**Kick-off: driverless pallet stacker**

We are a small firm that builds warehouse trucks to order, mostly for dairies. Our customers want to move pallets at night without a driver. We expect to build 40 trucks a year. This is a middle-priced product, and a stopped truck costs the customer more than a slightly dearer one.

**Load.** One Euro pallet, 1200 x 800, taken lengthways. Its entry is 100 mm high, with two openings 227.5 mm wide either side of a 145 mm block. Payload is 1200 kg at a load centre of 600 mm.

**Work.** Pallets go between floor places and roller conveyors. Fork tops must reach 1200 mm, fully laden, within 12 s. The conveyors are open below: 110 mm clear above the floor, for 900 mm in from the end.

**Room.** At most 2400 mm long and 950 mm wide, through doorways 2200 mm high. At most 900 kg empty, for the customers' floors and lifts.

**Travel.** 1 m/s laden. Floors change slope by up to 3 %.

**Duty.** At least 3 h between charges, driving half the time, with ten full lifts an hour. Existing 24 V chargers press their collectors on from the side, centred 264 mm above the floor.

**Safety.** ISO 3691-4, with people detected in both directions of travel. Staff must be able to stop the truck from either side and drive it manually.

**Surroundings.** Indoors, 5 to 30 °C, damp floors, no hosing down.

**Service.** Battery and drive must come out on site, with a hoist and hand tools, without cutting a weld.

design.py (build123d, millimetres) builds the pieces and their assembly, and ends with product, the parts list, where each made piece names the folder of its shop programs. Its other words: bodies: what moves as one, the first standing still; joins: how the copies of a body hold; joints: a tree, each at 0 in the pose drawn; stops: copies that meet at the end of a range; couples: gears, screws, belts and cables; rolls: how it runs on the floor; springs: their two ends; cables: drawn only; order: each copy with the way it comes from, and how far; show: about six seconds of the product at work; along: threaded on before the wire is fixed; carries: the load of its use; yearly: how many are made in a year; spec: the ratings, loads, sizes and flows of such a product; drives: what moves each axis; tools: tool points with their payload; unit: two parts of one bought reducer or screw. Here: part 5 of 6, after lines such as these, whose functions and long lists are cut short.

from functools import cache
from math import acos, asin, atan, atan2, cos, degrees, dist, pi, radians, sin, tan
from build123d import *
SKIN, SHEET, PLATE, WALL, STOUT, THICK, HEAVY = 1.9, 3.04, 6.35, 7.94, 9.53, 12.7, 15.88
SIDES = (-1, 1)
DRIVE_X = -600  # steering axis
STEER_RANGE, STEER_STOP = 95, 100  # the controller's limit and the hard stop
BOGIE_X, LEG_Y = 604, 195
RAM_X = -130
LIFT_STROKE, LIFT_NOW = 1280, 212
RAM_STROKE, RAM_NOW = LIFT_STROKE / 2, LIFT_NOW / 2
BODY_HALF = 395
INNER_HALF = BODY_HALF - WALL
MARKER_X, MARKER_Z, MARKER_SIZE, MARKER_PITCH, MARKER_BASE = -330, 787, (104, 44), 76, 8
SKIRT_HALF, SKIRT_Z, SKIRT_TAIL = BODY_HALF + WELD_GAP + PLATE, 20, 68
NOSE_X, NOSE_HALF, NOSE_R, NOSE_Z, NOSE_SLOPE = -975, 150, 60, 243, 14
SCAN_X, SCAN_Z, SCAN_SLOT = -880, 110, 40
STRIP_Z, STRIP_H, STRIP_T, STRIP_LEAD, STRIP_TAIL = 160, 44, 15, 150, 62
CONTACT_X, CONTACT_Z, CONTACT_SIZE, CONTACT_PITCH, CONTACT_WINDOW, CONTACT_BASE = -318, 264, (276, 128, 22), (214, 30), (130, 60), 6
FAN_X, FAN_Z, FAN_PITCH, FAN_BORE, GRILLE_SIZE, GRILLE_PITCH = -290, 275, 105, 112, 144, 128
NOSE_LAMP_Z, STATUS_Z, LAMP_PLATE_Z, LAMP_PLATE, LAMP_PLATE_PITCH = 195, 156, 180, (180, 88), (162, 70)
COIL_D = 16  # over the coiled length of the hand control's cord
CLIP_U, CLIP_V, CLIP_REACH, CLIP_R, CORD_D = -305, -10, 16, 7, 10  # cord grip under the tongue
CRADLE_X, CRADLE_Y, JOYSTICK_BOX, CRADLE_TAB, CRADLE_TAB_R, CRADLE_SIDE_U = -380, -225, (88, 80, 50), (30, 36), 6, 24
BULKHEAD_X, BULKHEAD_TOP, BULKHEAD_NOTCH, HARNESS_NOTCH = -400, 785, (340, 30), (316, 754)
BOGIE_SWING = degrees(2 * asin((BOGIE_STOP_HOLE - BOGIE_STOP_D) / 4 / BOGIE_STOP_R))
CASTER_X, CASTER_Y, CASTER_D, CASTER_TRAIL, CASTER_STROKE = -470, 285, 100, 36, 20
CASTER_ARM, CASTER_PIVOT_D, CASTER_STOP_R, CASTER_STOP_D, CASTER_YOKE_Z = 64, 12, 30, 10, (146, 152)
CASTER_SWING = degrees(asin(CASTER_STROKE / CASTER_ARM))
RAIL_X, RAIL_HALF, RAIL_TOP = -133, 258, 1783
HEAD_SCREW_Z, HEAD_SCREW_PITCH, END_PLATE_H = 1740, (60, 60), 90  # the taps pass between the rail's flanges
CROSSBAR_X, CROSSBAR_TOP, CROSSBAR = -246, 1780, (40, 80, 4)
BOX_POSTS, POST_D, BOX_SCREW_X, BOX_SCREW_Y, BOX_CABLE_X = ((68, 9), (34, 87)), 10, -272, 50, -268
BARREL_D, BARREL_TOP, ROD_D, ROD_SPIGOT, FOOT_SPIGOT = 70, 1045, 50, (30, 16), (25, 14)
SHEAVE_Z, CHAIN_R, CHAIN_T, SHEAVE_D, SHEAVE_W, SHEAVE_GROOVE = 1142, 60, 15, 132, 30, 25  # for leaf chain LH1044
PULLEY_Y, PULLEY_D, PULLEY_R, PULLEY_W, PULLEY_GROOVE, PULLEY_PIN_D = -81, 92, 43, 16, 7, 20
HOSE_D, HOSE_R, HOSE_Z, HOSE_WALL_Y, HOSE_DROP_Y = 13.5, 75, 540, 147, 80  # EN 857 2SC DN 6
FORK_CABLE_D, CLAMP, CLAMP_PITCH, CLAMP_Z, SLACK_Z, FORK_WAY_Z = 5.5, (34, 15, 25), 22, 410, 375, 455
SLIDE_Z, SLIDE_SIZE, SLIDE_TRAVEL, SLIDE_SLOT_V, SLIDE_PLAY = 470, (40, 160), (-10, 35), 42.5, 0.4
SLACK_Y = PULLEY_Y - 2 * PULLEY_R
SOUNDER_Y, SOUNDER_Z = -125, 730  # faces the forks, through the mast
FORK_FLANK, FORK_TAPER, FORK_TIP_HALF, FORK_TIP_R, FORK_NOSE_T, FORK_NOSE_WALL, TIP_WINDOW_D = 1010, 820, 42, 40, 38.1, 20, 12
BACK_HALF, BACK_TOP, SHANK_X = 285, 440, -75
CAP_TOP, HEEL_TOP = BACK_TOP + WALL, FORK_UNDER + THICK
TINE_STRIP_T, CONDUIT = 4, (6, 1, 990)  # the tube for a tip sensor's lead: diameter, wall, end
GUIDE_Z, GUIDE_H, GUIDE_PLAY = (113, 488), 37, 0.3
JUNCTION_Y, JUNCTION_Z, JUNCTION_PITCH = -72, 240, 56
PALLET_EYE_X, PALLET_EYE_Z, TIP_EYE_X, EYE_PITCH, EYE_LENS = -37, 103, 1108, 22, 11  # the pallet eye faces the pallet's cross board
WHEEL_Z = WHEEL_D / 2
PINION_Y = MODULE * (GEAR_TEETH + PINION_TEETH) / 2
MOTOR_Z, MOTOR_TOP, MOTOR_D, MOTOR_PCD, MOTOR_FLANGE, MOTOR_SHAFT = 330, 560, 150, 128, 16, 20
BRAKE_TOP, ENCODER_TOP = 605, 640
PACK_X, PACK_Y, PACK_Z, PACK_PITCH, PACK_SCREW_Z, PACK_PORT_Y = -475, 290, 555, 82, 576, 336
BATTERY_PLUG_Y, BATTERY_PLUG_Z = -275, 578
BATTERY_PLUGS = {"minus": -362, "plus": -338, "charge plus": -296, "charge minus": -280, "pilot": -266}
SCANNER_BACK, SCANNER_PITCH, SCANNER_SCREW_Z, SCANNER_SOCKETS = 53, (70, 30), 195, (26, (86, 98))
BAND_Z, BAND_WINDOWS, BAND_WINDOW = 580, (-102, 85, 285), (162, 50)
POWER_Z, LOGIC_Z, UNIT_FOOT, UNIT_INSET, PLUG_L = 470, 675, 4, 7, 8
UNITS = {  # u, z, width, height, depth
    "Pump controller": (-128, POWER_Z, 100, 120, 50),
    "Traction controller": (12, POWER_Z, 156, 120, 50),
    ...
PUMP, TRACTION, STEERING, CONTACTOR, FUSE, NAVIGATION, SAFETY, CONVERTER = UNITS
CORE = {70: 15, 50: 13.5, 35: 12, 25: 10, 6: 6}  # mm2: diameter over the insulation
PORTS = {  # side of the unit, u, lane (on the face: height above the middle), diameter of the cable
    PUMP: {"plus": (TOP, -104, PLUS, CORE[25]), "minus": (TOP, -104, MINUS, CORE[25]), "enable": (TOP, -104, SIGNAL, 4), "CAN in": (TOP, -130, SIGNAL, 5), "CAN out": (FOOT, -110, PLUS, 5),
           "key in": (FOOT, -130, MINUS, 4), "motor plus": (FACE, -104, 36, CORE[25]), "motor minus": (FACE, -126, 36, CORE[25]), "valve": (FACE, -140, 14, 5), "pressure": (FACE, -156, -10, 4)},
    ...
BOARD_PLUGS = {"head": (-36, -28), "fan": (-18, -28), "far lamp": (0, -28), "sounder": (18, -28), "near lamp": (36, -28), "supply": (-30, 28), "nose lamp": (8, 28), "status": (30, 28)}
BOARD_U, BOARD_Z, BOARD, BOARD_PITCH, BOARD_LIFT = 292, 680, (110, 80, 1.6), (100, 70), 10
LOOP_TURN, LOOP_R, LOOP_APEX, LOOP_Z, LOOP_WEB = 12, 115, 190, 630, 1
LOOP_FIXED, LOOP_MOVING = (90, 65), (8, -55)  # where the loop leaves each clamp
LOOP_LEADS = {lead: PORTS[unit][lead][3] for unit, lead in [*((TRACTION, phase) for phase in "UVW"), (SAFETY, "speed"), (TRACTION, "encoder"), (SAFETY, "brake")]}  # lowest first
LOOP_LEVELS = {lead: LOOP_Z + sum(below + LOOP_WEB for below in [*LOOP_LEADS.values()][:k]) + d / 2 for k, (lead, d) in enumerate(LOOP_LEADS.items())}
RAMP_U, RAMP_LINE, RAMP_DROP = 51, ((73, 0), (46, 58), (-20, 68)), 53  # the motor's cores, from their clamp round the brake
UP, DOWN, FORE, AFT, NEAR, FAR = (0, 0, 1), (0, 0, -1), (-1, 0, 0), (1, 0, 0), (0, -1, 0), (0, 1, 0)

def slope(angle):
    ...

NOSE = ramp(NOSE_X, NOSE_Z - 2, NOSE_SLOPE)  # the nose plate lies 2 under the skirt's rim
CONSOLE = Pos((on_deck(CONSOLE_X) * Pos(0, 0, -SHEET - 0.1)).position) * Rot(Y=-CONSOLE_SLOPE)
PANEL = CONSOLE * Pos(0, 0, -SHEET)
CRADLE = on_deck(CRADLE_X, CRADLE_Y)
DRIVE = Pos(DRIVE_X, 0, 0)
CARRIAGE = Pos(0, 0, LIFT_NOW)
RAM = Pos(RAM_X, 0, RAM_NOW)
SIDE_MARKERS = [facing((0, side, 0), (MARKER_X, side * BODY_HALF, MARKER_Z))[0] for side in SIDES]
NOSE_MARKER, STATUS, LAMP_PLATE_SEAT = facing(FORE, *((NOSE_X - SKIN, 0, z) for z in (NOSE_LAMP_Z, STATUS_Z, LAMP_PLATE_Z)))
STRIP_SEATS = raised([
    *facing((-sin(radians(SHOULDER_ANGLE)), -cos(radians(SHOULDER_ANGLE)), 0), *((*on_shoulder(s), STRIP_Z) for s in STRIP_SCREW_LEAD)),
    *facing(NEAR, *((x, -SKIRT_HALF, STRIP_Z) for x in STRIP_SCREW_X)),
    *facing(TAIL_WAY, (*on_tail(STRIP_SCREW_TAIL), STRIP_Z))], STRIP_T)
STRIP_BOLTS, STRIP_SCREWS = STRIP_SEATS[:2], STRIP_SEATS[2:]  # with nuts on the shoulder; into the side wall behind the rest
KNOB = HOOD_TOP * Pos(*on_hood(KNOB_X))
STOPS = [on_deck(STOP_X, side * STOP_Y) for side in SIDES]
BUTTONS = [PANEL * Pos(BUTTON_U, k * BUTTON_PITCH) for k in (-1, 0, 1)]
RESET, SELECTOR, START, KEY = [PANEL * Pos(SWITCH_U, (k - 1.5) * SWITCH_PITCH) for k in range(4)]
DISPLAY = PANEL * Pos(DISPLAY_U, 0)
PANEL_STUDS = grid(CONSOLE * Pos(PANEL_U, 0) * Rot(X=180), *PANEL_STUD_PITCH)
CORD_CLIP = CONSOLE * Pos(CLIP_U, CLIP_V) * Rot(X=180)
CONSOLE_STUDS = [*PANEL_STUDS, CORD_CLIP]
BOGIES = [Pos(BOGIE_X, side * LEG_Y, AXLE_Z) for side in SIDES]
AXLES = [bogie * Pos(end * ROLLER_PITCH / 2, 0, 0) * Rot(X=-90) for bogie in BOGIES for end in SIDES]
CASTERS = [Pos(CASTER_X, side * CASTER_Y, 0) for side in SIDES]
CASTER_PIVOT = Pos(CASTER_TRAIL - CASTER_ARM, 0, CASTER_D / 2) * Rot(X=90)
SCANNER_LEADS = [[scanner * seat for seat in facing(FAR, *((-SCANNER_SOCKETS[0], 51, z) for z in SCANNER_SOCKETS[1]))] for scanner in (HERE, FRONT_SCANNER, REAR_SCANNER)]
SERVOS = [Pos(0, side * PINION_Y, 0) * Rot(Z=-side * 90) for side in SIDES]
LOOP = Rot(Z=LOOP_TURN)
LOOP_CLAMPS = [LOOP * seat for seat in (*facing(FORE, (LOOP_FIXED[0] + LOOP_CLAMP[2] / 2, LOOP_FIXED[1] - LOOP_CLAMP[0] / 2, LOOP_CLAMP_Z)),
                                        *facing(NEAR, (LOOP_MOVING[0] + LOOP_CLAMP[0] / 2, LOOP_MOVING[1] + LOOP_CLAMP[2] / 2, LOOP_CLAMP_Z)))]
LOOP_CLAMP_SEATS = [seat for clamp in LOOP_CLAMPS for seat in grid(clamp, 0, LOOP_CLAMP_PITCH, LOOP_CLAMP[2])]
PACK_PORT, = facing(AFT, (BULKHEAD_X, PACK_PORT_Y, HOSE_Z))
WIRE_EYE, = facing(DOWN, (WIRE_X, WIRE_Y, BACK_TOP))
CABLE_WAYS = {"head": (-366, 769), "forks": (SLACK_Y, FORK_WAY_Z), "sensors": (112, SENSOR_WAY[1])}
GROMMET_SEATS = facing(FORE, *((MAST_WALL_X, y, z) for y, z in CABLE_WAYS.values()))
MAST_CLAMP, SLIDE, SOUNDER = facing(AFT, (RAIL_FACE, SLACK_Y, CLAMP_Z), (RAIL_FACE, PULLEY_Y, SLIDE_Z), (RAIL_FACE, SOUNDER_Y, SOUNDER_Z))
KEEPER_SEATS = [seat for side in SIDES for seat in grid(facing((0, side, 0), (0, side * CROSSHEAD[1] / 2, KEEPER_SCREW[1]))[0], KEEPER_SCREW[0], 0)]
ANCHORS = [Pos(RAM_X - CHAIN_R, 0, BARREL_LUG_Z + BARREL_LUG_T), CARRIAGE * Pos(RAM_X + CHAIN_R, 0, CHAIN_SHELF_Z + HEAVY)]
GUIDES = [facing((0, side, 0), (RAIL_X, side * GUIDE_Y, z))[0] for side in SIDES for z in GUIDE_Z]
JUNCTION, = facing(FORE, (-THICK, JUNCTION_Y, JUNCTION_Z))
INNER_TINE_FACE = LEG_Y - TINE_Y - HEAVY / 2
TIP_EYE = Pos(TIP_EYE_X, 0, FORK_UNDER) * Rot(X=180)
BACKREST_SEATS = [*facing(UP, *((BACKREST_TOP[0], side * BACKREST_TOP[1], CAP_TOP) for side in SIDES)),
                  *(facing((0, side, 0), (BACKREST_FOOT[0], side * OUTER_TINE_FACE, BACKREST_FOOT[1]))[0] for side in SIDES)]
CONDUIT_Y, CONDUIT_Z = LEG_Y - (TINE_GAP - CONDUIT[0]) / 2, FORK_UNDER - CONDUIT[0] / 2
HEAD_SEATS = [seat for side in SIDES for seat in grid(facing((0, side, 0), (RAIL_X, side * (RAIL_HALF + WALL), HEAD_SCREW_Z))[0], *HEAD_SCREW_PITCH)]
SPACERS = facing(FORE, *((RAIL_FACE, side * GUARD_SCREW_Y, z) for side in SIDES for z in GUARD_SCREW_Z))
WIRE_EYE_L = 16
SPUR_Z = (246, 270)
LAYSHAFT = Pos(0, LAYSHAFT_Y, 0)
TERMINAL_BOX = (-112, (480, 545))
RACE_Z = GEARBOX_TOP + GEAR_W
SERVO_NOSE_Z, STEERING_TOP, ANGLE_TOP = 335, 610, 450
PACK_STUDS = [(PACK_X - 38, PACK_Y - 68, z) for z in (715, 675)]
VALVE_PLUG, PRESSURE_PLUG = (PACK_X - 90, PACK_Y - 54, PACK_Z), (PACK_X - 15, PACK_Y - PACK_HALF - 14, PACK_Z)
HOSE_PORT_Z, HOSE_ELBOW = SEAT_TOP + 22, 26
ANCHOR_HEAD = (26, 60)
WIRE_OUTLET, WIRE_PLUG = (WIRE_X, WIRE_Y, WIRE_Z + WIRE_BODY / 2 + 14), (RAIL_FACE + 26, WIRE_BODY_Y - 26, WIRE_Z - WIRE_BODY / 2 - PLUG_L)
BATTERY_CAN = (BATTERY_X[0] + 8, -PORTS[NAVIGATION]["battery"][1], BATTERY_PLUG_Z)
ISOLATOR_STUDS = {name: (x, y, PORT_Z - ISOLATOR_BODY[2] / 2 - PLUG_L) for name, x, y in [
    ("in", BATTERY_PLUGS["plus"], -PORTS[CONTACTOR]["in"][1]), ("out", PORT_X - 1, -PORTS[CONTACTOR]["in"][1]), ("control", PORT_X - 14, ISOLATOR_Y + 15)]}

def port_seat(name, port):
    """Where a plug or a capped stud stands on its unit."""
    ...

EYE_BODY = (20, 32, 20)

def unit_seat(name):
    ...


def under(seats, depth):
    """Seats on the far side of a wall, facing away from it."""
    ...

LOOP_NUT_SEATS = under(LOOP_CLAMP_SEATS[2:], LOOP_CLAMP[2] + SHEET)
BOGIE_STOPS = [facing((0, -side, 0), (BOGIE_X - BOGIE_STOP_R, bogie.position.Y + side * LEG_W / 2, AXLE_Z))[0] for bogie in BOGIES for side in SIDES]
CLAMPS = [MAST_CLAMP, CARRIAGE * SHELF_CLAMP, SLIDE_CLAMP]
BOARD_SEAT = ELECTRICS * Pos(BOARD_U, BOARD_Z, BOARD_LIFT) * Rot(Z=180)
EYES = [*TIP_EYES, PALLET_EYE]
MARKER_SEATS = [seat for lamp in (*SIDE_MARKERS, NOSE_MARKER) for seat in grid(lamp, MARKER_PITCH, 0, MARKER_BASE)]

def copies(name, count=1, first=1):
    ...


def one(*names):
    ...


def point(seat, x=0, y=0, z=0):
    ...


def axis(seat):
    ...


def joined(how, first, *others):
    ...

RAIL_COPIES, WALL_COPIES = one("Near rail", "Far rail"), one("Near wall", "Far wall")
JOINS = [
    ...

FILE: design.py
    *joined("weld", "Battery tray-1", *WALL_COPIES),
    *(j for k in (1, 2) for j in joined("weld", f"Caster seat-{k}", "Bulkhead-1", f"Drive gusset-{k}", WALL_COPIES[k - 1])),
    *joined("weld", "Skirt-1", *WALL_COPIES, "Skirt filler-1", "Nose plate-1"),
    *joined("weld", "Fork back-1", *copies("Fork", 2), *copies("Fork tine", 4), *copies("Heel plate", 2), *copies("Guide plate", 2), "Chain shelf-1", "Carriage cap-1"),
    *(j for k in (1, 2) for j in joined("weld", f"Fork-{k}", f"Fork nose-{k}", f"Tip conduit-{k}", *copies("Fork tine", 2, 2 * k - 1), *copies("Tine strip", 2, 2 * k - 1))),
    *(j for k in range(1, 5) for j in joined("weld", f"Fork tine-{k}", f"Tine strip-{k}", f"Fork nose-{(k + 1) // 2}", f"Heel plate-{(k + 1) // 2}")),
    *(j for k in (1, 2) for j in joined("weld", f"Guide plate-{k}", f"Heel plate-{k}", *copies("Guide stub", 2, 2 * k - 1))),
    ["Side bar-1", "Fork tine-1", "weld"], ["Side bar-2", "Fork tine-4", "weld"],
    *joined("weld", "Chain shelf-1", "Fork tine-2", "Fork tine-3"),
    *joined("weld", "Carriage cap-1", *copies("Fork tine", 4), *copies("Guide plate", 2)),
    *joined("weld", "Crossbar-1", *copies("End plate", 2), *copies("Top stop", 2), "Lamp shelf-1"),
    *joined("weld", "Box plate-1", "Crossbar-1", "Lamp shelf-1"),
    *joined("weld", "Box back-1", "Box floor-1", "Box hood-1", *copies("Box post", 4)),
    *joined("weld", "Box floor-1", "Box hood-1"),
    *joined("weld", "Hood wall-1", "Hood top-1"),
    *joined("weld", "Deck-1", *copies("Console rib", 2), "Console-1", "Cradle-1"),
    *joined("weld", "Console-1", *copies("Console rib", 2)),
    *joined("press", "Console-1", *copies("Panel stud", len(CONSOLE_STUDS))),
    *joined("press", "Deck-1", *copies("Deck nut", 2)),
    *joined("press", "Box floor-1", *copies("Box nut", 2)),
    ["Drive plate-1", "Loop rest pin-1", "press"], ["Loop rest-1", "Glide tape-1", "glue"],
    *(j for k in range(1, 5) for j in joined("press", f"Rocker-{k}", f"Rocker bush-{k}", *copies("Roller axle", 2, k - 1 + k % 2))),
    *(j for k in range(1, 5) for j in joined("press", f"Roller axle-{k}", *copies("Roller bearing inner", 2, 2 * k - 1))),
    *(j for k in range(1, 5) for j in joined("press", f"Load roller-{k}", *copies("Roller bearing outer", 2, 2 * k - 1))),
    *([f"Bogie stop-{k}", f"Leg cheek-{k}", "press"] for k in range(1, 5)),
    *(j for k, cheek in ((1, "Leg cheek-2"), (2, "Leg cheek-3")) for j in joined("press", f"Spring pin-{k}", cheek, f"Bogie pin-{k}")),
    ["Sheave-1", "Sheave bearing outer-1", "press"],
    ["Status lamp-1", "Lamp plate-1", "snap"],
    *joined("snap", "Mast wall-1", *copies("Wall grommet", len(GROMMET_SEATS)), "Hose grommet-1"),
    ["Box grommet-1", "Lamp shelf-1", "snap"],
    ["Joystick-1", "Cradle-1", "rests"],
    *joined("rests", "Pallet-1", *copies("Fork", 2)),
]


def hinge(name, on, moves, seat, **more):
    return {"name": name, "type": "hinge", "on": on, "moves": moves, "at": point(seat), "axis": axis(seat), **more}


ACROSS = Rot(X=-90)
JOINTS = [
    hinge("steer", "chassis", "steered unit", DRIVE * Pos(0, 0, RACE_Z), range=[-STEER_RANGE, STEER_RANGE]),
    hinge("traction", "steered unit", "drive wheel", DRIVE * Pos(0, 0, WHEEL_Z) * ACROSS),
    hinge("layshaft", "steered unit", "layshaft", DRIVE * LAYSHAFT * Pos(0, 0, SPUR_Z[0])),
    hinge("traction rotor", "steered unit", "traction rotor", DRIVE * Pos(0, 0, MOTOR_Z)),
    hinge("steering pinion", "chassis", "steering pinion", DRIVE * SERVOS[0] * Pos(0, 0, SERVO_NOSE_Z)),
    hinge("encoder pinion", "chassis", "encoder pinion", DRIVE * SERVOS[1] * Pos(0, 0, SERVO_NOSE_Z)),
    {"name": "lift", "type": "slide", "on": "chassis", "moves": "carriage", "at": point(CARRIAGE, RAIL_X, 0, GUIDE_Z[0]), "axis": UP, "range": [-LIFT_NOW, LIFT_STROKE - LIFT_NOW]},
    {"name": "ram", "type": "slide", "on": "chassis", "moves": "ram", "at": [RAM_X, 0, BARREL_TOP], "axis": UP, "range": [-RAM_NOW, RAM_STROKE - RAM_NOW]},
    hinge("sheave", "ram", "sheave", RAM * Pos(0, 0, SHEAVE_Z) * ACROSS),
    hinge("cable pulley", "ram", "cable pulley", RAM * Pos(0, PULLEY_Y, SHEAVE_Z) * ACROSS),
    *(hinge(f"guide roller {k}", "carriage", f"guide roller {k}", CARRIAGE * seat * Pos(0, 0, 20)) for k, seat in enumerate(GUIDES, 1)),
    *(hinge(f"bogie {k}", "chassis", f"bogie {k}", seat * ACROSS, range=[-BOGIE_SWING, BOGIE_SWING]) for k, seat in enumerate(BOGIES, 1)),
    *(hinge(f"load roller {k}", f"bogie {(k + 1) // 2}", f"load roller {k}", seat) for k, seat in enumerate(AXLES, 1)),
    *(hinge(f"caster {k}", "chassis", f"caster {k}", seat * Pos(0, 0, CASTER_YOKE_Z[1])) for k, seat in enumerate(CASTERS, 1)),
    *(hinge(f"caster arm {k}", f"caster {k}", f"caster arm {k}", seat * CASTER_PIVOT, range=[0, CASTER_SWING]) for k, seat in enumerate(CASTERS, 1)),
    *(hinge(f"caster wheel {k}", f"caster arm {k}", f"caster wheel {k}", seat * Pos(CASTER_TRAIL, 0, CASTER_D / 2) * ACROSS) for k, seat in enumerate(CASTERS, 1)),
    {"name": "cable slide", "type": "slide", "on": "chassis", "moves": "cable slide", "at": point(SLIDE), "axis": UP, "range": list(SLIDE_TRAVEL), "holds_by": "load"},
]


def put(names, way=UP, travel=1000):
    return {"put": [names] if isinstance(names, str) else names, "from": way if isinstance(way, (tuple, list)) else axis(way), "travel": travel}


def screwed(name, seats, travel=40, first=1):
    """One step for each run of screws that point the same way."""
    steps = []
    for copy, seat in zip(copies(name, len(seats), first), seats):
        if steps and steps[-1]["from"] == axis(seat):
            steps[-1]["put"].append(copy)
        else:
            steps.append(put([copy], seat, travel))
    return steps


def group(name, *steps):
    return {"group": name, "steps": list(steps)}


def start(*names):
    return {"put": list(names)}


def roller_steps(k):
    first, second = ([f"Roller bearing inner-{j}", f"Roller bearing outer-{j}"] for j in (2 * k - 1, 2 * k))
    return group(f"roller {k}", start(f"Load roller-{k}"), put(first, NEAR, 30), put(f"Roller axle-{k}", FAR, 100), put(second, FAR, 40),
                 put(f"Roller shim-{2 * k - 1}", NEAR, 20), put(f"Roller shim-{2 * k}", FAR, 20))


def bogie_steps(k):
    a, b = 2 * k - 1, 2 * k
    return [roller_steps(a), roller_steps(b),
            *(group(f"rocker {j}", start(f"Rocker-{j}"), put(f"Rocker bush-{j}", FAR, 20)) for j in (a, b)),
            group(f"bogie {k}", start(f"@rocker {a}"), put(f"@roller {a}", FAR, 30), put(f"@roller {b}", FAR, 30), put(f"@rocker {b}", FAR, 30))]


ORDER = [
    # Weldments, painted before anything goes on
    start("Floor-1"),
    put(copies("Leg", 2), UP, 60),
    put(["Leg cheek-1", "Leg cheek-3"], UP, 80), put(["Leg cheek-2", "Leg cheek-4"], UP, 80), put(copies("Leg nose", 2), AFT, 30),
    put(RAIL_COPIES, UP, 30), put("Mast wall-1", UP, 1800), *screwed("Guard spacer", SPACERS),
    put(copies("Seat cheek", 2), AFT, 1000), put("Cylinder seat-1", AFT, 1000),
    put("Battery tray-1", FORE, 800), put("Bulkhead-1", UP, 1700), put(copies("Drive gusset", 2), FORE, 600), put(copies("Caster seat", 2), FORE, 600),
    put("Near wall-1", NEAR, 200), put("Far wall-1", FAR, 200), put(copies("Top cap", 2), UP, 1000),
    put("Skirt-1", DOWN, 400), put("Skirt filler-1", NEAR, 30), put("Nose plate-1", UP, 1600), put("Drive deck-1", FORE, 600),
    group("carriage", start("Fork back-1"), put(copies("Fork tine", 4), DOWN, 450), put(copies("Tine strip", 4), UP, 30), put(copies("Fork", 2), UP, 70), put(copies("Fork nose", 2), DOWN, 60),
          put(copies("Heel plate", 2), FORE, 100), put(copies("Tip conduit", 2), DOWN, 60), put("Side bar-1", NEAR, 20), put("Side bar-2", FAR, 20),
          put("Chain shelf-1", FORE, 100), put(copies("Guide plate", 2), FORE, 100), put("Carriage cap-1", UP, 80),
          *screwed("Guide stub", GUIDES, 150), *screwed("Guide shim", GUIDES, 150),  # shims, rollers and caps go on after welding and painting
          *(put([f"Guide race-{k}", f"Guide roller-{k}"], seat, 150) for k, seat in enumerate(GUIDES, 1)), *screwed("Guide cap", GUIDES, 150), *screwed("Guide screw", GUIDES, 150),
          *screwed("Backrest screw", BACKREST_SEATS), put("Wire eye-1", DOWN, 20), put("Cable clamp-2", FORE, 20), put(copies("Clamp screw", 2, 3), FORE, 40),
          *screwed("Photo eye", EYES), *screwed("Eye screw", [eye for eye in EYES for _ in SIDES]), put("Junction box-1", FORE, 200), put(copies("Junction screw", 2), FORE, 40),
          group("carriage anchor", start("Chain anchor-2"), put("Anchor nut-2", DOWN, 70)), {"put": ["@carriage anchor"], "path": [[0, 0, 45], [-200, 0, 0]]}, put("Anchor nut-4", DOWN, 40)),

    # Running gear and rear scanner
    put([*copies("Wall grommet", len(GROMMET_SEATS)), "Hose grommet-1"], FORE, 20),
    *bogie_steps(1), *bogie_steps(2),
    put("@bogie 1", UP, 100), put("@bogie 2", UP, 100), put("Bogie pin-1", NEAR, 300), put("Bogie pin-2", FAR, 300),
    put(copies("Spring pin", 2), UP, 60), *screwed("Bogie stop", under(BOGIE_STOPS, 0)),
    *(put([*(f"Caster {part}-{k}" for part in ("plate", "fork", "arm", "wheel")), *copies("Caster spring", 2, 2 * k - 1)], DOWN, 180) for k in (1, 2)), put(copies("Caster screw", 8), DOWN, 170),
    group("rear scanner", start("Scanner plate-1"), put(copies("Jack screw", 4, 5), AFT, 20), put("Scanner-2", AFT, 30), put(copies("Rear scanner screw", 4), FORE, 30)),
    put("@rear scanner", AFT, 1000), put(copies("Scanner plate screw", 2), AFT, 30),
    put("Height encoder-1", AFT, 1000), put(copies("Height encoder screw", 2), AFT, 30), put("Cable clamp-1", AFT, 200), put(copies("Clamp screw", 2), AFT, 40),
    put("Cable slide-1", AFT, 200), put(copies("Shoulder screw", 2), AFT, 30), put("Cable clamp-3", AFT, 200), put(copies("Clamp screw", 2, 5), AFT, 40),
    put("Tension spring-1", AFT, 200), put(["Shoulder screw-3", "Spring anchor-1"], AFT, 40), put("Sounder-1", AFT, 200), put("Device ring-10", FORE, 40),

    # Power pack and electrics
    {"put": ["Power pack-1"], "path": [[-30, 0, 0], [0, 0, 1450]]}, put(copies("Pack screw", 2), AFT, 40),
    group("electrics", start("Electrical plate-1"), put(one(*UNITS), FORE, 20), put(copies("Unit screw", 16), FORE, 70),
          put(copies("Board spacer", 4), FORE, 70), put("Lamp board-1", FORE, 70), put(copies("Board screw", 4), FORE, 70)),
    put("@electrics", UP, 1400), put(copies("Plate screw", 4), FORE, 30), put("Isolator-1", UP, 1200), {"put": copies("Isolator screw", 2), "path": [[90, 0, 0], [0, 0, 1200]]},

    # Steered drive
    group("drive", start("Gearbox-1", "Input pinion-1", "Layshaft-1", "Wheel shaft-1"), put("Drive wheel-1", NEAR, 160), put(copies("Wheel nut", 5), NEAR, 40),
          put("Ring gear-1", UP, 50), put(one("Slewing inner ring", "Slewing outer ring"), UP, 40), put(copies("Inner ring screw", 6), UP, 90),
          put("Steering lug-1", UP, 20), put(copies("Lug screw", 2), UP, 120),
          group("steering", start("Drive plate-1"), put(one("Steering motor", "Steering shaft"), UP, 90), put(one("Angle encoder", "Encoder shaft"), UP, 90),
                put(copies("Flange screw", 8), UP, 260), put(copies("Pinion", 2), DOWN, 40), put(copies("Pinion washer", 2), DOWN, 10), put(copies("Pinion screw", 2), DOWN, 25)),
          put("@steering", UP, 100), put(copies("Outer ring screw", 6), UP, 45), put("Steering stop-1", UP, 20), put(copies("Steering stop screw", 2), UP, 55),
          put(one("Traction stator", "Traction rotor", "Traction brake", "Brake disc", "Traction encoder"), UP, 320), put(copies("Motor screw", 4), UP, 320),
          put("Loop bracket-1", UP, 50), put(copies("Loop bracket screw with thread lock", 2), UP, 110)),
    {"put": ["@drive"], "path": [[-8, 0, 0], [0, 0, 90], [-8, 0, 0], [0, 0, 1700]]}, put(copies("Drive bolt", 4), UP, 50),
    put("Loop rest pin-1", UP, 30), put("Loop rest-1", UP, 1450), put(copies("Loop rest screw", 2), UP, 40), put("Glide tape-1", UP, 40),
    *screwed("Loop clamp", LOOP_CLAMPS, 30), *screwed("Loop clamp screw", LOOP_CLAMP_SEATS), *screwed("Loop clamp nut", LOOP_NUT_SEATS, 7),
    put("Hood stay-1", UP, 1450), put(copies("Stay screw", 2), UP, 40),
    group("front scanner", start("Scanner bracket-1"), put(copies("Jack screw", 4), UP, 20), put("Scanner-1", FORE, 30), put(copies("Front scanner screw", 4), AFT, 30)),
    {"put": ["@front scanner"], "path": [[0, 0, 2], [14, 0, 0], [0, 0, 230], [-80, 0, 0], [0, 0, 1600]]}, put(copies("Bracket screw", 2), UP, 40),

    # Lift
    group("sheave", start("Sheave-1"), put(one("Sheave bearing inner", "Sheave bearing outer"), NEAR, 40)),
    group("cylinder", start("Cylinder barrel-1", "Cylinder rod-1"), put("Crosshead-1", UP, 30), put("Crosshead set screw-1", AFT, 30),
          put("@sheave", UP, 120), put(copies("Sheave spacer", 2), UP, 120), put("Sheave pin-1", FAR, 140), put("Crosshead set screw-2", UP, 60),
          put("Chain keeper-1", UP, 80), *screwed("Keeper screw", KEEPER_SEATS, 20),
          put("Cable pulley-1", NEAR, 70), put("Cable keeper-1", NEAR, 30), put("Pulley washer-1", NEAR, 10), put("Pulley screw-1", NEAR, 25),
          group("barrel anchor", start("Chain anchor-1"), put("Anchor nut-1", DOWN, 70)), {"put": ["@barrel anchor"], "path": [[0, 0, 45], [-60, 0, 0]]}, put("Anchor nut-3", DOWN, 40)),
    put("@carriage", UP, 1600), put("@cylinder", UP, 1600), put(copies("Barrel screw", 2), FORE, 40),

    # Head
    group("box floor", start("Box floor-1"), put(copies("Box nut", 2), UP, 10)),
    group("top box", start("Box back-1"), put(copies("Box post", 4), FORE, 20), put("@box floor", DOWN, 20), put("Box hood-1", UP, 130),
          put("Antenna-1", UP, 30), put("Antenna nut-1", DOWN, 20), put("Rear lamp-1", AFT, 20), put(copies("Rear lamp screw", 2), AFT, 25), put(copies("Rear lamp nut", 2), FORE, 100),
          put("Box front-1", FORE, 20), put(copies("Box front screw", 4), FORE, 20)),
    group("head", start("Crossbar-1"), put("End plate-1", NEAR, 20), put("End plate-2", FAR, 20), put(copies("Top stop", 2), AFT, 90), put("Lamp shelf-1", FORE, 20), put("Box plate-1", UP, 20),
          put("@top box", UP, 20), put(copies("Box screw", 2), DOWN, 30), put("Box grommet-1", DOWN, 20),
          put([*one("Spot lamp", "Spot bracket"), *copies("Spot lens", 2)], DOWN, 120), put("Spot nut-1", UP, 30)),
    put("@head", UP, 250), *screwed("Head screw", HEAD_SEATS),
    put("Limit switch-1", FORE, 900), put(copies("Limit switch screw", 2), FORE, 40),

    # Battery and fittings
    put("Fan-1", UP, 1750), put("Fan guard-1", UP, 1750), put(copies("Fan screw", 4), NEAR, 45),
    {"put": ["Battery-1"], "path": [[0, 0, 730], [-800, 0, 0]]}, put(copies("Battery screw", 4), UP, 40),
    put("Grille-1", FAR, 20), put(copies("Grille screw", 4), FAR, 20),
    put([*one("Contact block"), *copies("Power contact", 2), *copies("Pilot contact", 4), *copies("Contact fixing", 8), *copies("Contact terminal", 6)], NEAR, 20), put(copies("Contact screw", 4), NEAR, 40),
    put("Lamp plate-1", FORE, 20), put(copies("Lamp plate screw", 4), FORE, 20), put("Status lamp-1", FORE, 30), put("Nose lamp-1", FORE, 20),
    *screwed("Side lamp", SIDE_MARKERS), *screwed("Lamp screw", MARKER_SEATS),
    put("Rub strip-1", NEAR, 150), *screwed("Strip screw", STRIP_SEATS),
    {"put": copies("Strip nut", 2), "path": [[-15 * v for v in axis(STRIP_BOLTS[0])], [0, 0, SCAN_Z - STRIP_Z], [150 * v for v in axis(STRIP_BOLTS[0])]]},  # through the scanner slot
    put("Hatch-1", NOSE, 100), put(copies("Hatch screw", 4), NOSE, 25),

    # Covers
    group("hood", start("Hood wall-1"), put("Hood top-1", UP, 150)),
    {"put": ["@hood"], "path": [[0, 0, 12], [-500, 0, 0]]}, put("Hood knob-1", KNOB, 40),
    group("panel", start("Control panel-1"), put(one("Display", "Display glass"), PANEL, 40), put(copies("Display screw", 4), PANEL, 20),
          put([*copies("Function button", 3), *one("Reset button", "Mode selector", "Start button", "Key switch")], PANEL, 45), put(copies("Device ring", 7, 3), PANEL_STUDS[0], 45)),
    group("deck", start("Deck-1"), put(copies("Deck nut", 2), FORE, 10), put(copies("Console rib", 2), DOWN, 90), put("Console-1", FORE, 250), put("Cradle-1", UP, 40),
          put(copies("Panel stud", len(CONSOLE_STUDS)), CONSOLE, 20), put("@panel", PANEL_STUDS[0], 120), put("Cord clip-1", CORD_CLIP, 20),
          put(copies("Panel nut", len(CONSOLE_STUDS)), CORD_CLIP, 20),
          put(copies("Stop button", 2), STOPS[0], 50), put(copies("Device ring", 2), under(STOPS, 0)[0], 45)),
    {"put": ["@deck"], "path": [[0, 0, 25], [-25, 0, 0], [0, 0, 120], [-800, 0, 0]]}, put(copies("Deck screw", 2), AFT, 30),
    put("Guard-1", FORE, 20), put(copies("Guard washer", 4), FORE, 10), put(copies("Guard screw", 4), FORE, 30),
    put("Cable duct-1", NEAR, 200), put(copies("Duct screw", 7), NEAR, 25), put(copies("Top cap screw", 4), UP, 20), put(copies("Eye bolt", 2), UP, 50),
    put("Joystick-1", CRADLE, 60), put("Pallet-1", AFT, 1250),
]

# Supply rails
#   24 V power, 520 A for 10 s at the most: battery (540 A for 10 s) with its slow 355 A fuse -> plug -> isolator -> main contactor -> fuse block, in 70 mm2 each way.
#   From the fuse block each controller has a pair of its own: traction 350 A peak (slow 250 A fuse, 50 mm2), pump 130 A (150 A, 25 mm2), steering 40 A (50 A, 6 mm2).
#   24 V key, 9 A: isolator's 10 A outlet -> key switch -> converter's input, and on from there to the key inputs of steering, traction and pump controller.
#   It keeps their logic and CAN alive and precharges their DC links. The contactor closes only once all three report their links within 2 V of the battery.
#   24 V control, 6 A: converter -> safety controller, navigation computer and lamp board, each by a lead of its own. 5 V, 50 mA: on the lamp board.
#   24 V charge, 120 A: side contacts -> plug -> battery, whose management board closes the path once the pilot contacts answer.
# Drivers and inputs
#   Traction motor, 73 A at 84 N m and 350 A at 400 N m: traction controller, three cores of 35 mm2. Its brake: safety controller.
#   Its encoder has two leads, one to the traction controller and one to the safety controller. All six run through the service loop.
#   Steering motor and its encoder: steering controller. Pump motor, lowering valve and pressure switch: pump controller.
#   Scanners, stop buttons, buttons, hand control, wheel speed, steering angle, fork height, limit switch and fork sensors (red cable): safety controller.
#   It picks the scanner fields and the top speed from speed, angle and height, and stops the truck by three separate ways: the torque-off lead
#   to each controller, the main contactor, whose mirror contacts it reads, and the brake. The limit switch stops lifting only.
#   Steering angle: both channels of the angle encoder, and the second output of the steering motor's encoder, which has a pinion and a lead of its own.
#   The safety controller stops the truck when they differ by 3 degrees.
#   Slack chain: lowering stops when the pressure switch drops out, or when the forks, to which the draw wire is fixed, don't follow.
#   Scanners' range data (Ethernet), battery (CAN), display and antenna: navigation computer, which commands the controllers by CAN.
#   Side, nose, status, rear and spot lamps, the sounder and the fan: lamp board, which the navigation computer commands by RS-485.
#   The sounder warns for 2 s before each start, on a fault, on the horn button, and all the while that the truck goes forks first.
#   With the rear scanner behind the lowered carriage, the safety controller holds that travel to 0.3 m/s.
#   It allows 1 m/s with the fork tops at 300 to 400, where the scanner sees under the pallet, and 0.3 m/s above, where braking tips the load forward.
# Oil, 133 bar at the rated load: tank -> pump -> check valve -> hose -> hose-burst valve -> ram, and back through the lowering valve.


def run(d, finish, *corners, r=None, body="chassis"):
    """A cable along straight runs with round bends. A body's name among the corners holds for those after it."""
    marks = []
    for corner in corners:
        if isinstance(corner, str):
            body = corner
        else:
            marks.append((body, Vector(corner)))
    ways = [(b[1] - a[1]).normalized() for a, b in zip(marks, marks[1:])]
    through = [(*marks[0], ways[0])]
    for (body, corner), before, after in zip(marks[1:], ways, ways[1:]):
        half, radius = radians(before.get_angle(after)) / 2, r or 3.1 * d
        crown = corner + (after - before).normalized() * (radius / cos(half) - radius)
        through += [(body, corner - before * radius * tan(half), before), (body, crown, (before + after).normalized()), (body, corner + after * radius * tan(half), after)]
    through.append((*marks[-1], ways[-1]))
    kept = [mark for mark, last in zip(through, [None, *through]) if last is None or (mark[1] - last[1]).length > 0.5]
    return {"d": d, "finish": finish, "through": [[name, [round(v, 2) for v in at], [round(v, 4) for v in way]] for name, at, way in kept]}


def port(name, lead):
    """The end of a unit's plug or stud."""
    return Vector(point(unit_seat(name) * port_seat(name, lead), z=PLUG_L))


def plug(name):
    return Vector(point(BOARD_SEAT, *BOARD_PLUGS[name], BOARD[2]))


def at(spot, x=None, y=None, z=None):
    """The spot with some of its coordinates changed."""
    return Vector(*(old if new is None else new for old, new in zip(spot, (x, y, z))))


def bridge(a, b, z):
    """From one upright terminal to another, along a lane at that height."""
    return [Vector(a), at(a, z=z), at(b, z=z), Vector(b)]


def front_bridge(a, b, x):
    return [Vector(a), at(a, x=x), at(b, x=x), Vector(b)]


def link(finish, a, b, z=None, x=None):
    """A lead between two units: straight across, along a lane at height z, or in front of them at x."""
    ends = port(*a), port(*b)
    return run(PORTS[a[0]][a[1]][3], finish, *(bridge(*ends, z) if z else front_bridge(*ends, x) if x else ends))


def to_top(y, z, end):
    """Beside the battery well, through the bulkhead's notch and down into a unit."""
    return [at(end, y=y, z=z), at(end, z=z), end]


def to_board(y, z, name, x):
    """Beside the battery well, through the bulkhead's notch and round to a plug on the lamp board."""
    return [(x, y, z), at(plug(name), x=x), plug(name)]


def up_the_wall(y, z, side_y, end):
    """From the sensors' grommet up behind the battery and round its far end."""
    return [(WALL_LANE, y, z), (WALL_LANE, side_y, UPPER_LANE), *to_top(side_y, UPPER_LANE, end)]


def from_nose(y, z, lane, side_y, end):
    """Up between the hood and the drive deck, then round the drive to a socket."""
    return [(NOSE_LANE, y, z), (NOSE_LANE, y, lane), (DRIVE_X - 65, side_y, lane), (RISER_X, side_y, lane), at(end, x=RISER_X, y=side_y)]


def up_the_duct(x, y, z):
    """Through the head grommet and across to the foot of the duct on the near post."""
    return [(x, y, z), (x, DUCT_Y, z + 30)]


def on_loop(u, v, z):
    return Vector(point(DRIVE * LOOP, u, v, z))


def steering_loop(lead, finish, feed, tail):
    """Gripped in both loop clamps. All that lies between them is free, and no pull or bending reaches a plug or terminal."""
    d, z, fixed, front = LOOP_LEADS[lead], LOOP_LEVELS[lead], on_loop(*LOOP_FIXED, LOOP_LEVELS[lead]), LOOP_FIXED[0] - 2 * LOOP_R
    held = run(d, finish, *feed, fixed)
    free = run(d, finish, fixed, on_loop(LOOP_FIXED[0], LOOP_APEX, z), on_loop(front, LOOP_APEX, z), on_loop(front, LOOP_APEX - LOOP_R, z), r=LOOP_R)
    turning = run(d, finish, on_loop(*LOOP_MOVING, z), *tail, body="steered unit")
    return {**held, "through": [*held["through"], *free["through"][1:], *turning["through"]]}


def loop_entry(y, z):
    """A spot in line with the fixed clamp."""
    mouth = on_loop(*LOOP_FIXED, z)
    return at(mouth, x=mouth.X + (mouth.Y - y) * slope(LOOP_TURN), y=y)


def motor_core(phase):
    """Up from the controller, through the loop, and down round the brake to the terminal box."""
    source, z = port(TRACTION, phase), LOOP_LEVELS[phase]
    ramp_down = [on_loop(u, v, z - RAMP_DROP * k / len(RAMP_LINE)) for k, (u, v) in enumerate([(RAMP_U, LOOP_MOVING[1]), *RAMP_LINE])]
    end = at(MOTOR_LEAD, y=source.Y)
    return steering_loop(phase, ORANGE, [source, at(source, x=LOOP_X), loop_entry(source.Y, z)], [*ramp_down, at(end, z=z - RAMP_DROP), end])


def motor_signal(unit, lead, end):
    """Through the loop above the cores, and down into the encoder or the brake. A lead from the lower row of units rises first."""
    source, z = port(unit, lead), LOOP_LEVELS[lead]
    rise = [at(source, x=LOOP_X, z=z)] * (unit == TRACTION)
    round_the_clamp = [on_loop(RAMP_U, LOOP_MOVING[1], z), on_loop(*RAMP_LINE[0], z)]
    return steering_loop(lead, DARK, [source, at(source, x=LOOP_X), *rise, loop_entry(LOOP_JOIN_Y, z)], [*round_the_clamp, at(end, z=z), end])


def over_the_wheel(y, radius):
    """Half a turn over the crosshead's axle."""
    return [["ram", point(RAM, -radius * cos(radians(a)), y, SHEAVE_Z + radius * sin(radians(a))), [round(sin(radians(a)), 4), 0, round(cos(radians(a)), 4)]] for a in range(0, 181, 45)]


def chain_strand(y):
    fixed, moving = (point(anchor, 0, y, ANCHOR_HEAD[1]) for anchor in ANCHORS)
    return {"d": CHAIN_T, "finish": "blackened steel", "through": [["chassis", fixed, UP], *over_the_wheel(y, CHAIN_R), ["carriage", moving, DOWN]]}

def fork_cable():
    """Gripped on the mast wall, on the sprung slide and on the carriage, so that no pull reaches its plugs or its slack loop."""
    fixed, moving, sliding = (Vector(point(clamp, z=CLAMP[2] / 2)) for clamp in CLAMPS)
    end, side_y = Vector(point(CARRIAGE * JUNCTION, JUNCTION_Y - PULLEY_Y, 10, 34)), -HARNESS_NOTCH[0] - 10
    feed = run(FORK_CABLE_D, RED, *to_top(side_y, UPPER_LANE, port(SAFETY, "forks"))[::-1], (WALL_LANE, side_y, UPPER_LANE), (WALL_LANE, SLACK_Y, FORK_WAY_Z), at(fixed, z=FORK_WAY_Z), fixed - (0, 0, CLAMP[1]))
    slack = run(FORK_CABLE_D, RED, at(fixed, z=SLACK_Z + 5), at(fixed, z=SLACK_Z - PULLEY_R), at(sliding, z=SLACK_Z - PULLEY_R), "cable slide", sliding + (0, 0, CLAMP[1]), r=PULLEY_R)
    fall = run(FORK_CABLE_D, RED, at(moving, z=LIFT_NOW + CAP_TOP), at(end, x=moving.X), end, body="carriage")
    return {**feed, "through": [*feed["through"], *slack["through"], *over_the_wheel(PULLEY_Y, PULLEY_R), *fall["through"]]}


def tip_cable(side):
    """Along the fork back, round the inner shank and through the conduit."""
    source, end = Vector(point(CARRIAGE * JUNCTION, -10 * side, -30, 10)), Vector(point(CARRIAGE * Pos(0, side * LEG_Y) * TIP_EYE, -EYE_BODY[0] / 2, 0, EYE_LENS))
    lane, y, tube = source.Z - 20, side * (INNER_TINE_FACE - 5), Vector(SHANK_X - 12, side * CONDUIT_Y, LIFT_NOW + CONDUIT_Z)
    return run(3, DARK, source, at(source, z=lane), at(source, y=y, z=lane), at(tube, y=y, z=lane), tube, at(tube, x=CONDUIT[2] + 10), at(end, x=FORK_FLANK + 65), end, body="carriage")


def hand_cable():
    """From the hand control in a loop over the hood, through the cord clip and down to the safety controller."""
    held = [Vector(point(CORD_CLIP, u, CLIP_REACH, SHEET + CLIP_R)) for u in (-10, 27)]
    end = port(SAFETY, "hand control")
    outlet = [Vector(point(CRADLE, -JOYSTICK_BOX[0] / 2 - u, -18, 22 + SHEET)) for u in (12, 40)]
    loop = [*outlet, *map(Vector, HAND_LOOP), held[0]]
    inside = run(CORD_D, DARK, *held, (-596, -58, 716), at(end, x=-530), end, r=3.2 * CORD_D)
    ways = [outlet[1] - outlet[0], *((c - b).normalized() + (b - a).normalized() for a, b, c in zip(loop, loop[1:], loop[2:]))]
    return {**inside, "through": [*(["chassis", [round(v, 2) for v in spot], [round(v, 4) for v in way.normalized()]] for spot, way in zip(loop, ways)), *inside["through"]]}


def hand_coil():
    return {"d": COIL_D, "finish": DARK, "through": hand_cable()["through"][1:len(HAND_LOOP) + 1]}


def device_link(a, b):
    return run(4, DARK, point(a, 4, 0, -34), point(a, 4, 0, -52), point(b, -4, 0, -52), point(b, -4, 0, -34))


def battery_plug(name):
    return Vector(BATTERY_PLUGS[name], BATTERY_PLUG_Y, BATTERY_PLUG_Z)


def charge_cable(name, d, finish):
    end = battery_plug(name)
    return run(d, finish, at(end, y=-SKIRT_HALF, z=CONTACT_Z), at(end, y=CHARGE_LANE, z=CONTACT_Z), at(end, y=CHARGE_LANE), end)


def stop_cable(seat, end):
    tail = Vector(point(seat, z=-34))
    return run(5, DARK, tail, point(seat, z=UPPER_LANE - 34 - tail.Z), *to_top(tail.Y, UPPER_LANE, end))


def scanner_lead(scanner, k, out):
    """From one of a scanner's sockets, sideways to y = out."""
    socket = Vector(point(SCANNER_LEADS[scanner][k], z=-6))
    return [socket, at(socket, y=out)]


RED, DARK, ORANGE, VIOLET, GREEN = "#c81e1e rubber", "black rubber", "#e0701a rubber", "#5a3c96 rubber", "#2f8a46 rubber"
LOW_LANE, LOWER_LANE, UPPER_LANE, ANTENNA_LANE, LAMP_LANE = 384, 760, 769, 777, MARKER_Z
WALL_LANE, CHARGE_LANE, NOSE_LANE, RISER_X, LOOP_X, BOARD_LANE, DUCT_Y = -228, -345, -795, -545, -510, -470, -RAIL_HALF - 6
LOOP_JOIN_Y, BEHIND_LOOP_X = 10, -495
MOTOR_LEAD, BRAKE_LEAD = Vector(DRIVE_X + TERMINAL_BOX[0] + 16, 0, TERMINAL_BOX[1][1]), Vector(DRIVE_X, 42, BRAKE_TOP)
MINUS_Y, HEAD_Y, HOSE_X = -322, CABLE_WAYS["head"][0], -214
SENSOR_Y, SENSOR_Z = CABLE_WAYS["sensors"]
KEY_IN, KEY_OUT = (Vector(point(KEY, u, 0, -34)) for u in (-5, 5))
CROSSBAR_LANE = RAIL_TOP - END_PLATE_H - 6
HAND_LOOP = [(-545, -244, 822), (-645, -256, 768), (-736, -260, 730), (-766, -242, 676), (-792, -200, 630), (-812, -147, 617), (-817, -88, 650), (-809, -46, 699), (-770, -30, 716), (-715, -26, 730)]
BOX_ENTRY = Vector(BOX_CABLE_X, 0, CROSSBAR_TOP - 32)

CABLES = [
    *(chain_strand(side * (SHEAVE_GROOVE - 1 - CHAIN_T) / 2) for side in SIDES),  # the two halves of one bought leaf chain LH1044, 66.7 kN
    run(HOSE_D, DARK, point(PACK_PORT, z=18), (HOSE_X, PACK_PORT_Y, HOSE_Z), (HOSE_X, HOSE_WALL_Y + 29, HOSE_Z), (RAM_X, HOSE_DROP_Y, HOSE_Z),
        (RAM_X, HOSE_DROP_Y, HOSE_PORT_Z + HOSE_ELBOW), r=HOSE_R),  # pressure hose, straight for its ferrules at both ends
    run(1, "steel", WIRE_OUTLET, "carriage", point(CARRIAGE * WIRE_EYE, z=WIRE_EYE_L)),  # draw wire

    # Power
    run(CORE[70], RED, battery_plug("plus"), at(ISOLATOR_STUDS["in"], z=BATTERY_PLUG_Z), ISOLATOR_STUDS["in"]),
    run(CORE[70], RED, *bridge(ISOLATOR_STUDS["out"], port(CONTACTOR, "in"), BAND_Z)),
    link(RED, (CONTACTOR, "out"), (FUSE, "plus"), x=-526),
    run(CORE[70], DARK, battery_plug("minus"), at(battery_plug("minus"), y=MINUS_Y), (-521, MINUS_Y, BATTERY_PLUG_Z), at(port(FUSE, "minus"), x=-521), port(FUSE, "minus")),
    *(link(finish, (FUSE, f"{name} {pole}"), (unit, pole), z) for pole, finish in (("plus", RED), ("minus", DARK))
      for name, unit, z in (("steering", STEERING, BAND_Z - 22), ("traction", TRACTION, BAND_Z + 1), ("pump", PUMP, BAND_Z + 16))),
    charge_cable("charge plus", CORE[25], RED), charge_cable("charge minus", CORE[25], DARK), charge_cable("pilot", 6, DARK),

    # Motors, brake and encoders
    *(motor_core(phase) for phase in "UVW"),
    motor_signal(SAFETY, "brake", BRAKE_LEAD),
    motor_signal(TRACTION, "encoder", Vector(DRIVE_X, 5, ENCODER_TOP)),
    motor_signal(SAFETY, "speed", Vector(DRIVE_X, -5, ENCODER_TOP)),
    run(12, ORANGE, port(STEERING, "motor"), at(port(STEERING, "motor"), x=DRIVE_X + 37)),
    run(5, DARK, *front_bridge(port(STEERING, "encoder"), (DRIVE_X + 32, -PINION_Y, STEERING_TOP - 16), -520)),
    run(5, DARK, (DRIVE_X, -PINION_Y, STEERING_TOP), at(port(SAFETY, "angle check"), x=DRIVE_X, y=-PINION_Y), at(port(SAFETY, "angle check"), x=-505), port(SAFETY, "angle check")),
    run(5, DARK, (DRIVE_X + 29, PINION_Y, 430), (-530, PINION_Y, 430), (-492, 60, 430), at(port(SAFETY, "angle"), x=-492, y=60), at(port(SAFETY, "angle"), x=-492), port(SAFETY, "angle")),
    *(run(CORE[25], finish, source, at(source, x=stud[0]), at(stud, y=source.Y), stud)
      for finish, source, stud in zip((RED, DARK), (port(PUMP, "motor plus"), port(PUMP, "motor minus")), PACK_STUDS)),
    *(run(d, DARK, source, at(source, x=end[0]), at(end, y=source.Y), end) for d, source, end in ((5, port(PUMP, "valve"), VALVE_PLUG), (4, port(PUMP, "pressure"), PRESSURE_PLUG))),

    # Control supply, CAN, Ethernet and RS-485
    run(5, RED, ISOLATOR_STUDS["control"], at(ISOLATOR_STUDS["control"], z=BAND_Z + 20), at(ISOLATOR_STUDS["control"], x=KEY_IN.X, z=BAND_Z + 20), (KEY_IN.X, -150, 722), at(KEY_IN, z=722), KEY_IN),
    run(5, RED, KEY_OUT, at(KEY_OUT, z=728), (-520, -20, 728), at(port(CONVERTER, "key"), x=-520, z=728), at(port(CONVERTER, "key"), x=-495), port(CONVERTER, "key")),
    link(DARK, (FUSE, "control minus"), (CONVERTER, "minus")),
    link(RED, (CONVERTER, "key out"), (STEERING, "key in"), BAND_Z), link(RED, (STEERING, "key out"), (TRACTION, "key in"), LOW_LANE), link(RED, (TRACTION, "key out"), (PUMP, "key in"), LOW_LANE),
    link(DARK, (CONVERTER, "out"), (SAFETY, "supply"), LOWER_LANE), link(DARK, (CONVERTER, "computer"), (NAVIGATION, "supply"), x=-489),
    link(VIOLET, (SAFETY, "navigation"), (NAVIGATION, "safety"), LOWER_LANE),
    run(5, DARK, *front_bridge(port(CONVERTER, "lamps"), plug("supply") + (0, 0, 3), -490)),
    run(4, VIOLET, port(NAVIGATION, "lamps"), at(port(NAVIGATION, "lamps"), x=-486), at(plug("supply"), x=-486, y=-230, z=port(NAVIGATION, "lamps").Z),
        plug("supply") + (-60, 0, -3), plug("supply") - (0, 0, 3)),
    link(VIOLET, (NAVIGATION, "CAN"), (PUMP, "CAN in")), link(VIOLET, (PUMP, "CAN out"), (TRACTION, "CAN in"), LOW_LANE), link(VIOLET, (TRACTION, "CAN out"), (STEERING, "CAN in"), LOW_LANE),
    run(5, VIOLET, BATTERY_CAN, at(port(NAVIGATION, "battery"), z=BATTERY_PLUG_Z), port(NAVIGATION, "battery")),
    run(5, GREEN, *scanner_lead(1, 1, -70), (NOSE_LANE, -70, SCAN_Z + SCANNER_SOCKETS[1][1]), (NOSE_LANE, -70, 468), (NOSE_LANE, 70, 468), (DRIVE_X - 65, 185, 468), (RISER_X, 185, 468),
        at(port(NAVIGATION, "front scanner"), x=BEHIND_LOOP_X), port(NAVIGATION, "front scanner")),
    run(5, GREEN, *scanner_lead(2, 1, SENSOR_Y - 6), *up_the_wall(SENSOR_Y - 6, SENSOR_Z + 6, 324, port(NAVIGATION, "rear scanner"))),

    # Stop circuit and controls
    link(DARK, (SAFETY, "contactor"), (CONTACTOR, "coils"), x=-498),
    link(DARK, (SAFETY, "traction"), (TRACTION, "torque off")), link(DARK, (SAFETY, "steering"), (STEERING, "torque off")), link(DARK, (SAFETY, "pump"), (PUMP, "enable"), BAND_Z),
    stop_cable(STOPS[0], port(SAFETY, "near stop")), stop_cable(STOPS[1], port(SAFETY, "far stop")),
    run(5, DARK, *scanner_lead(1, 0, -80), *from_nose(-80, SCAN_Z + SCANNER_SOCKETS[1][0], 400, -235, port(SAFETY, "front scanner")), at(port(SAFETY, "front scanner"), x=-505), port(SAFETY, "front scanner")),
    run(5, DARK, *scanner_lead(2, 0, SENSOR_Y - 1), *up_the_wall(SENSOR_Y - 1, SENSOR_Z - 6, 332, port(SAFETY, "rear scanner"))),
    run(5, DARK, WIRE_PLUG, at(WIRE_PLUG, z=SENSOR_Z + 2), *up_the_wall(WIRE_PLUG[1], SENSOR_Z + 2, 341, port(SAFETY, "height"))),
    *(device_link(a, b) for a, b in ((START, SELECTOR), (SELECTOR, RESET), BUTTONS[:2], BUTTONS[1:])),
    run(4, DARK, point(RESET, 4, 0, -34), at(port(SAFETY, "panel"), x=point(RESET, z=-60)[0]), port(SAFETY, "panel")),
    run(4, DARK, point(BUTTONS[0], 0, -10, -26), point(BUTTONS[0], 0, -40, -26), point(DISPLAY, 0, -95, -18), point(DISPLAY, 0, -55.5, -18)),
    run(5, VIOLET, point(DISPLAY, -24, 45, -26), at(port(NAVIGATION, "display"), x=-496), port(NAVIGATION, "display")),
    hand_cable(), hand_coil(),

    # Lamps, sounder and fan
    run(4, DARK, point(SOUNDER, z=-34), (WALL_LANE - 4, SOUNDER_Y, SOUNDER_Z), (WALL_LANE - 4, SOUNDER_Y, LAMP_LANE), (WALL_LANE - 4, -325, LAMP_LANE), *to_board(-325, LAMP_LANE, "sounder", BOARD_LANE)),
    run(4, DARK, (MARKER_X, -BODY_HALF, MARKER_Z), (MARKER_X, -376, MARKER_Z), *to_board(-376, LAMP_LANE, "near lamp", BOARD_LANE - 8)),
    run(4, DARK, (MARKER_X, BODY_HALF, MARKER_Z), (MARKER_X, 365, MARKER_Z), (WALL_LANE + 10, 365, LAMP_LANE), (WALL_LANE + 10, -333, LAMP_LANE), *to_board(-333, LAMP_LANE, "far lamp", BOARD_LANE)),
    run(4, DARK, (FAN_X + 30, INNER_HALF - 12, FAN_Z + 60), (FAN_X + 30, INNER_HALF - 12, LAMP_LANE), (WALL_LANE + 20, INNER_HALF - 12, LAMP_LANE), (WALL_LANE + 20, -341, LAMP_LANE),
        *to_board(-341, LAMP_LANE, "fan", BOARD_LANE)),
    run(4, DARK, point(NOSE_MARKER), point(NOSE_MARKER, z=-26), (NOSE_X + 24, -101, NOSE_LAMP_Z), *from_nose(-101, NOSE_LAMP_Z, 420, plug("nose lamp").Y, plug("nose lamp")), plug("nose lamp")),
    run(4, DARK, point(STATUS, z=-14), point(STATUS, z=-31), (NOSE_X + 29, -90, STATUS_Z), *from_nose(-90, STATUS_Z, 410, plug("status").Y, plug("status")), plug("status")),
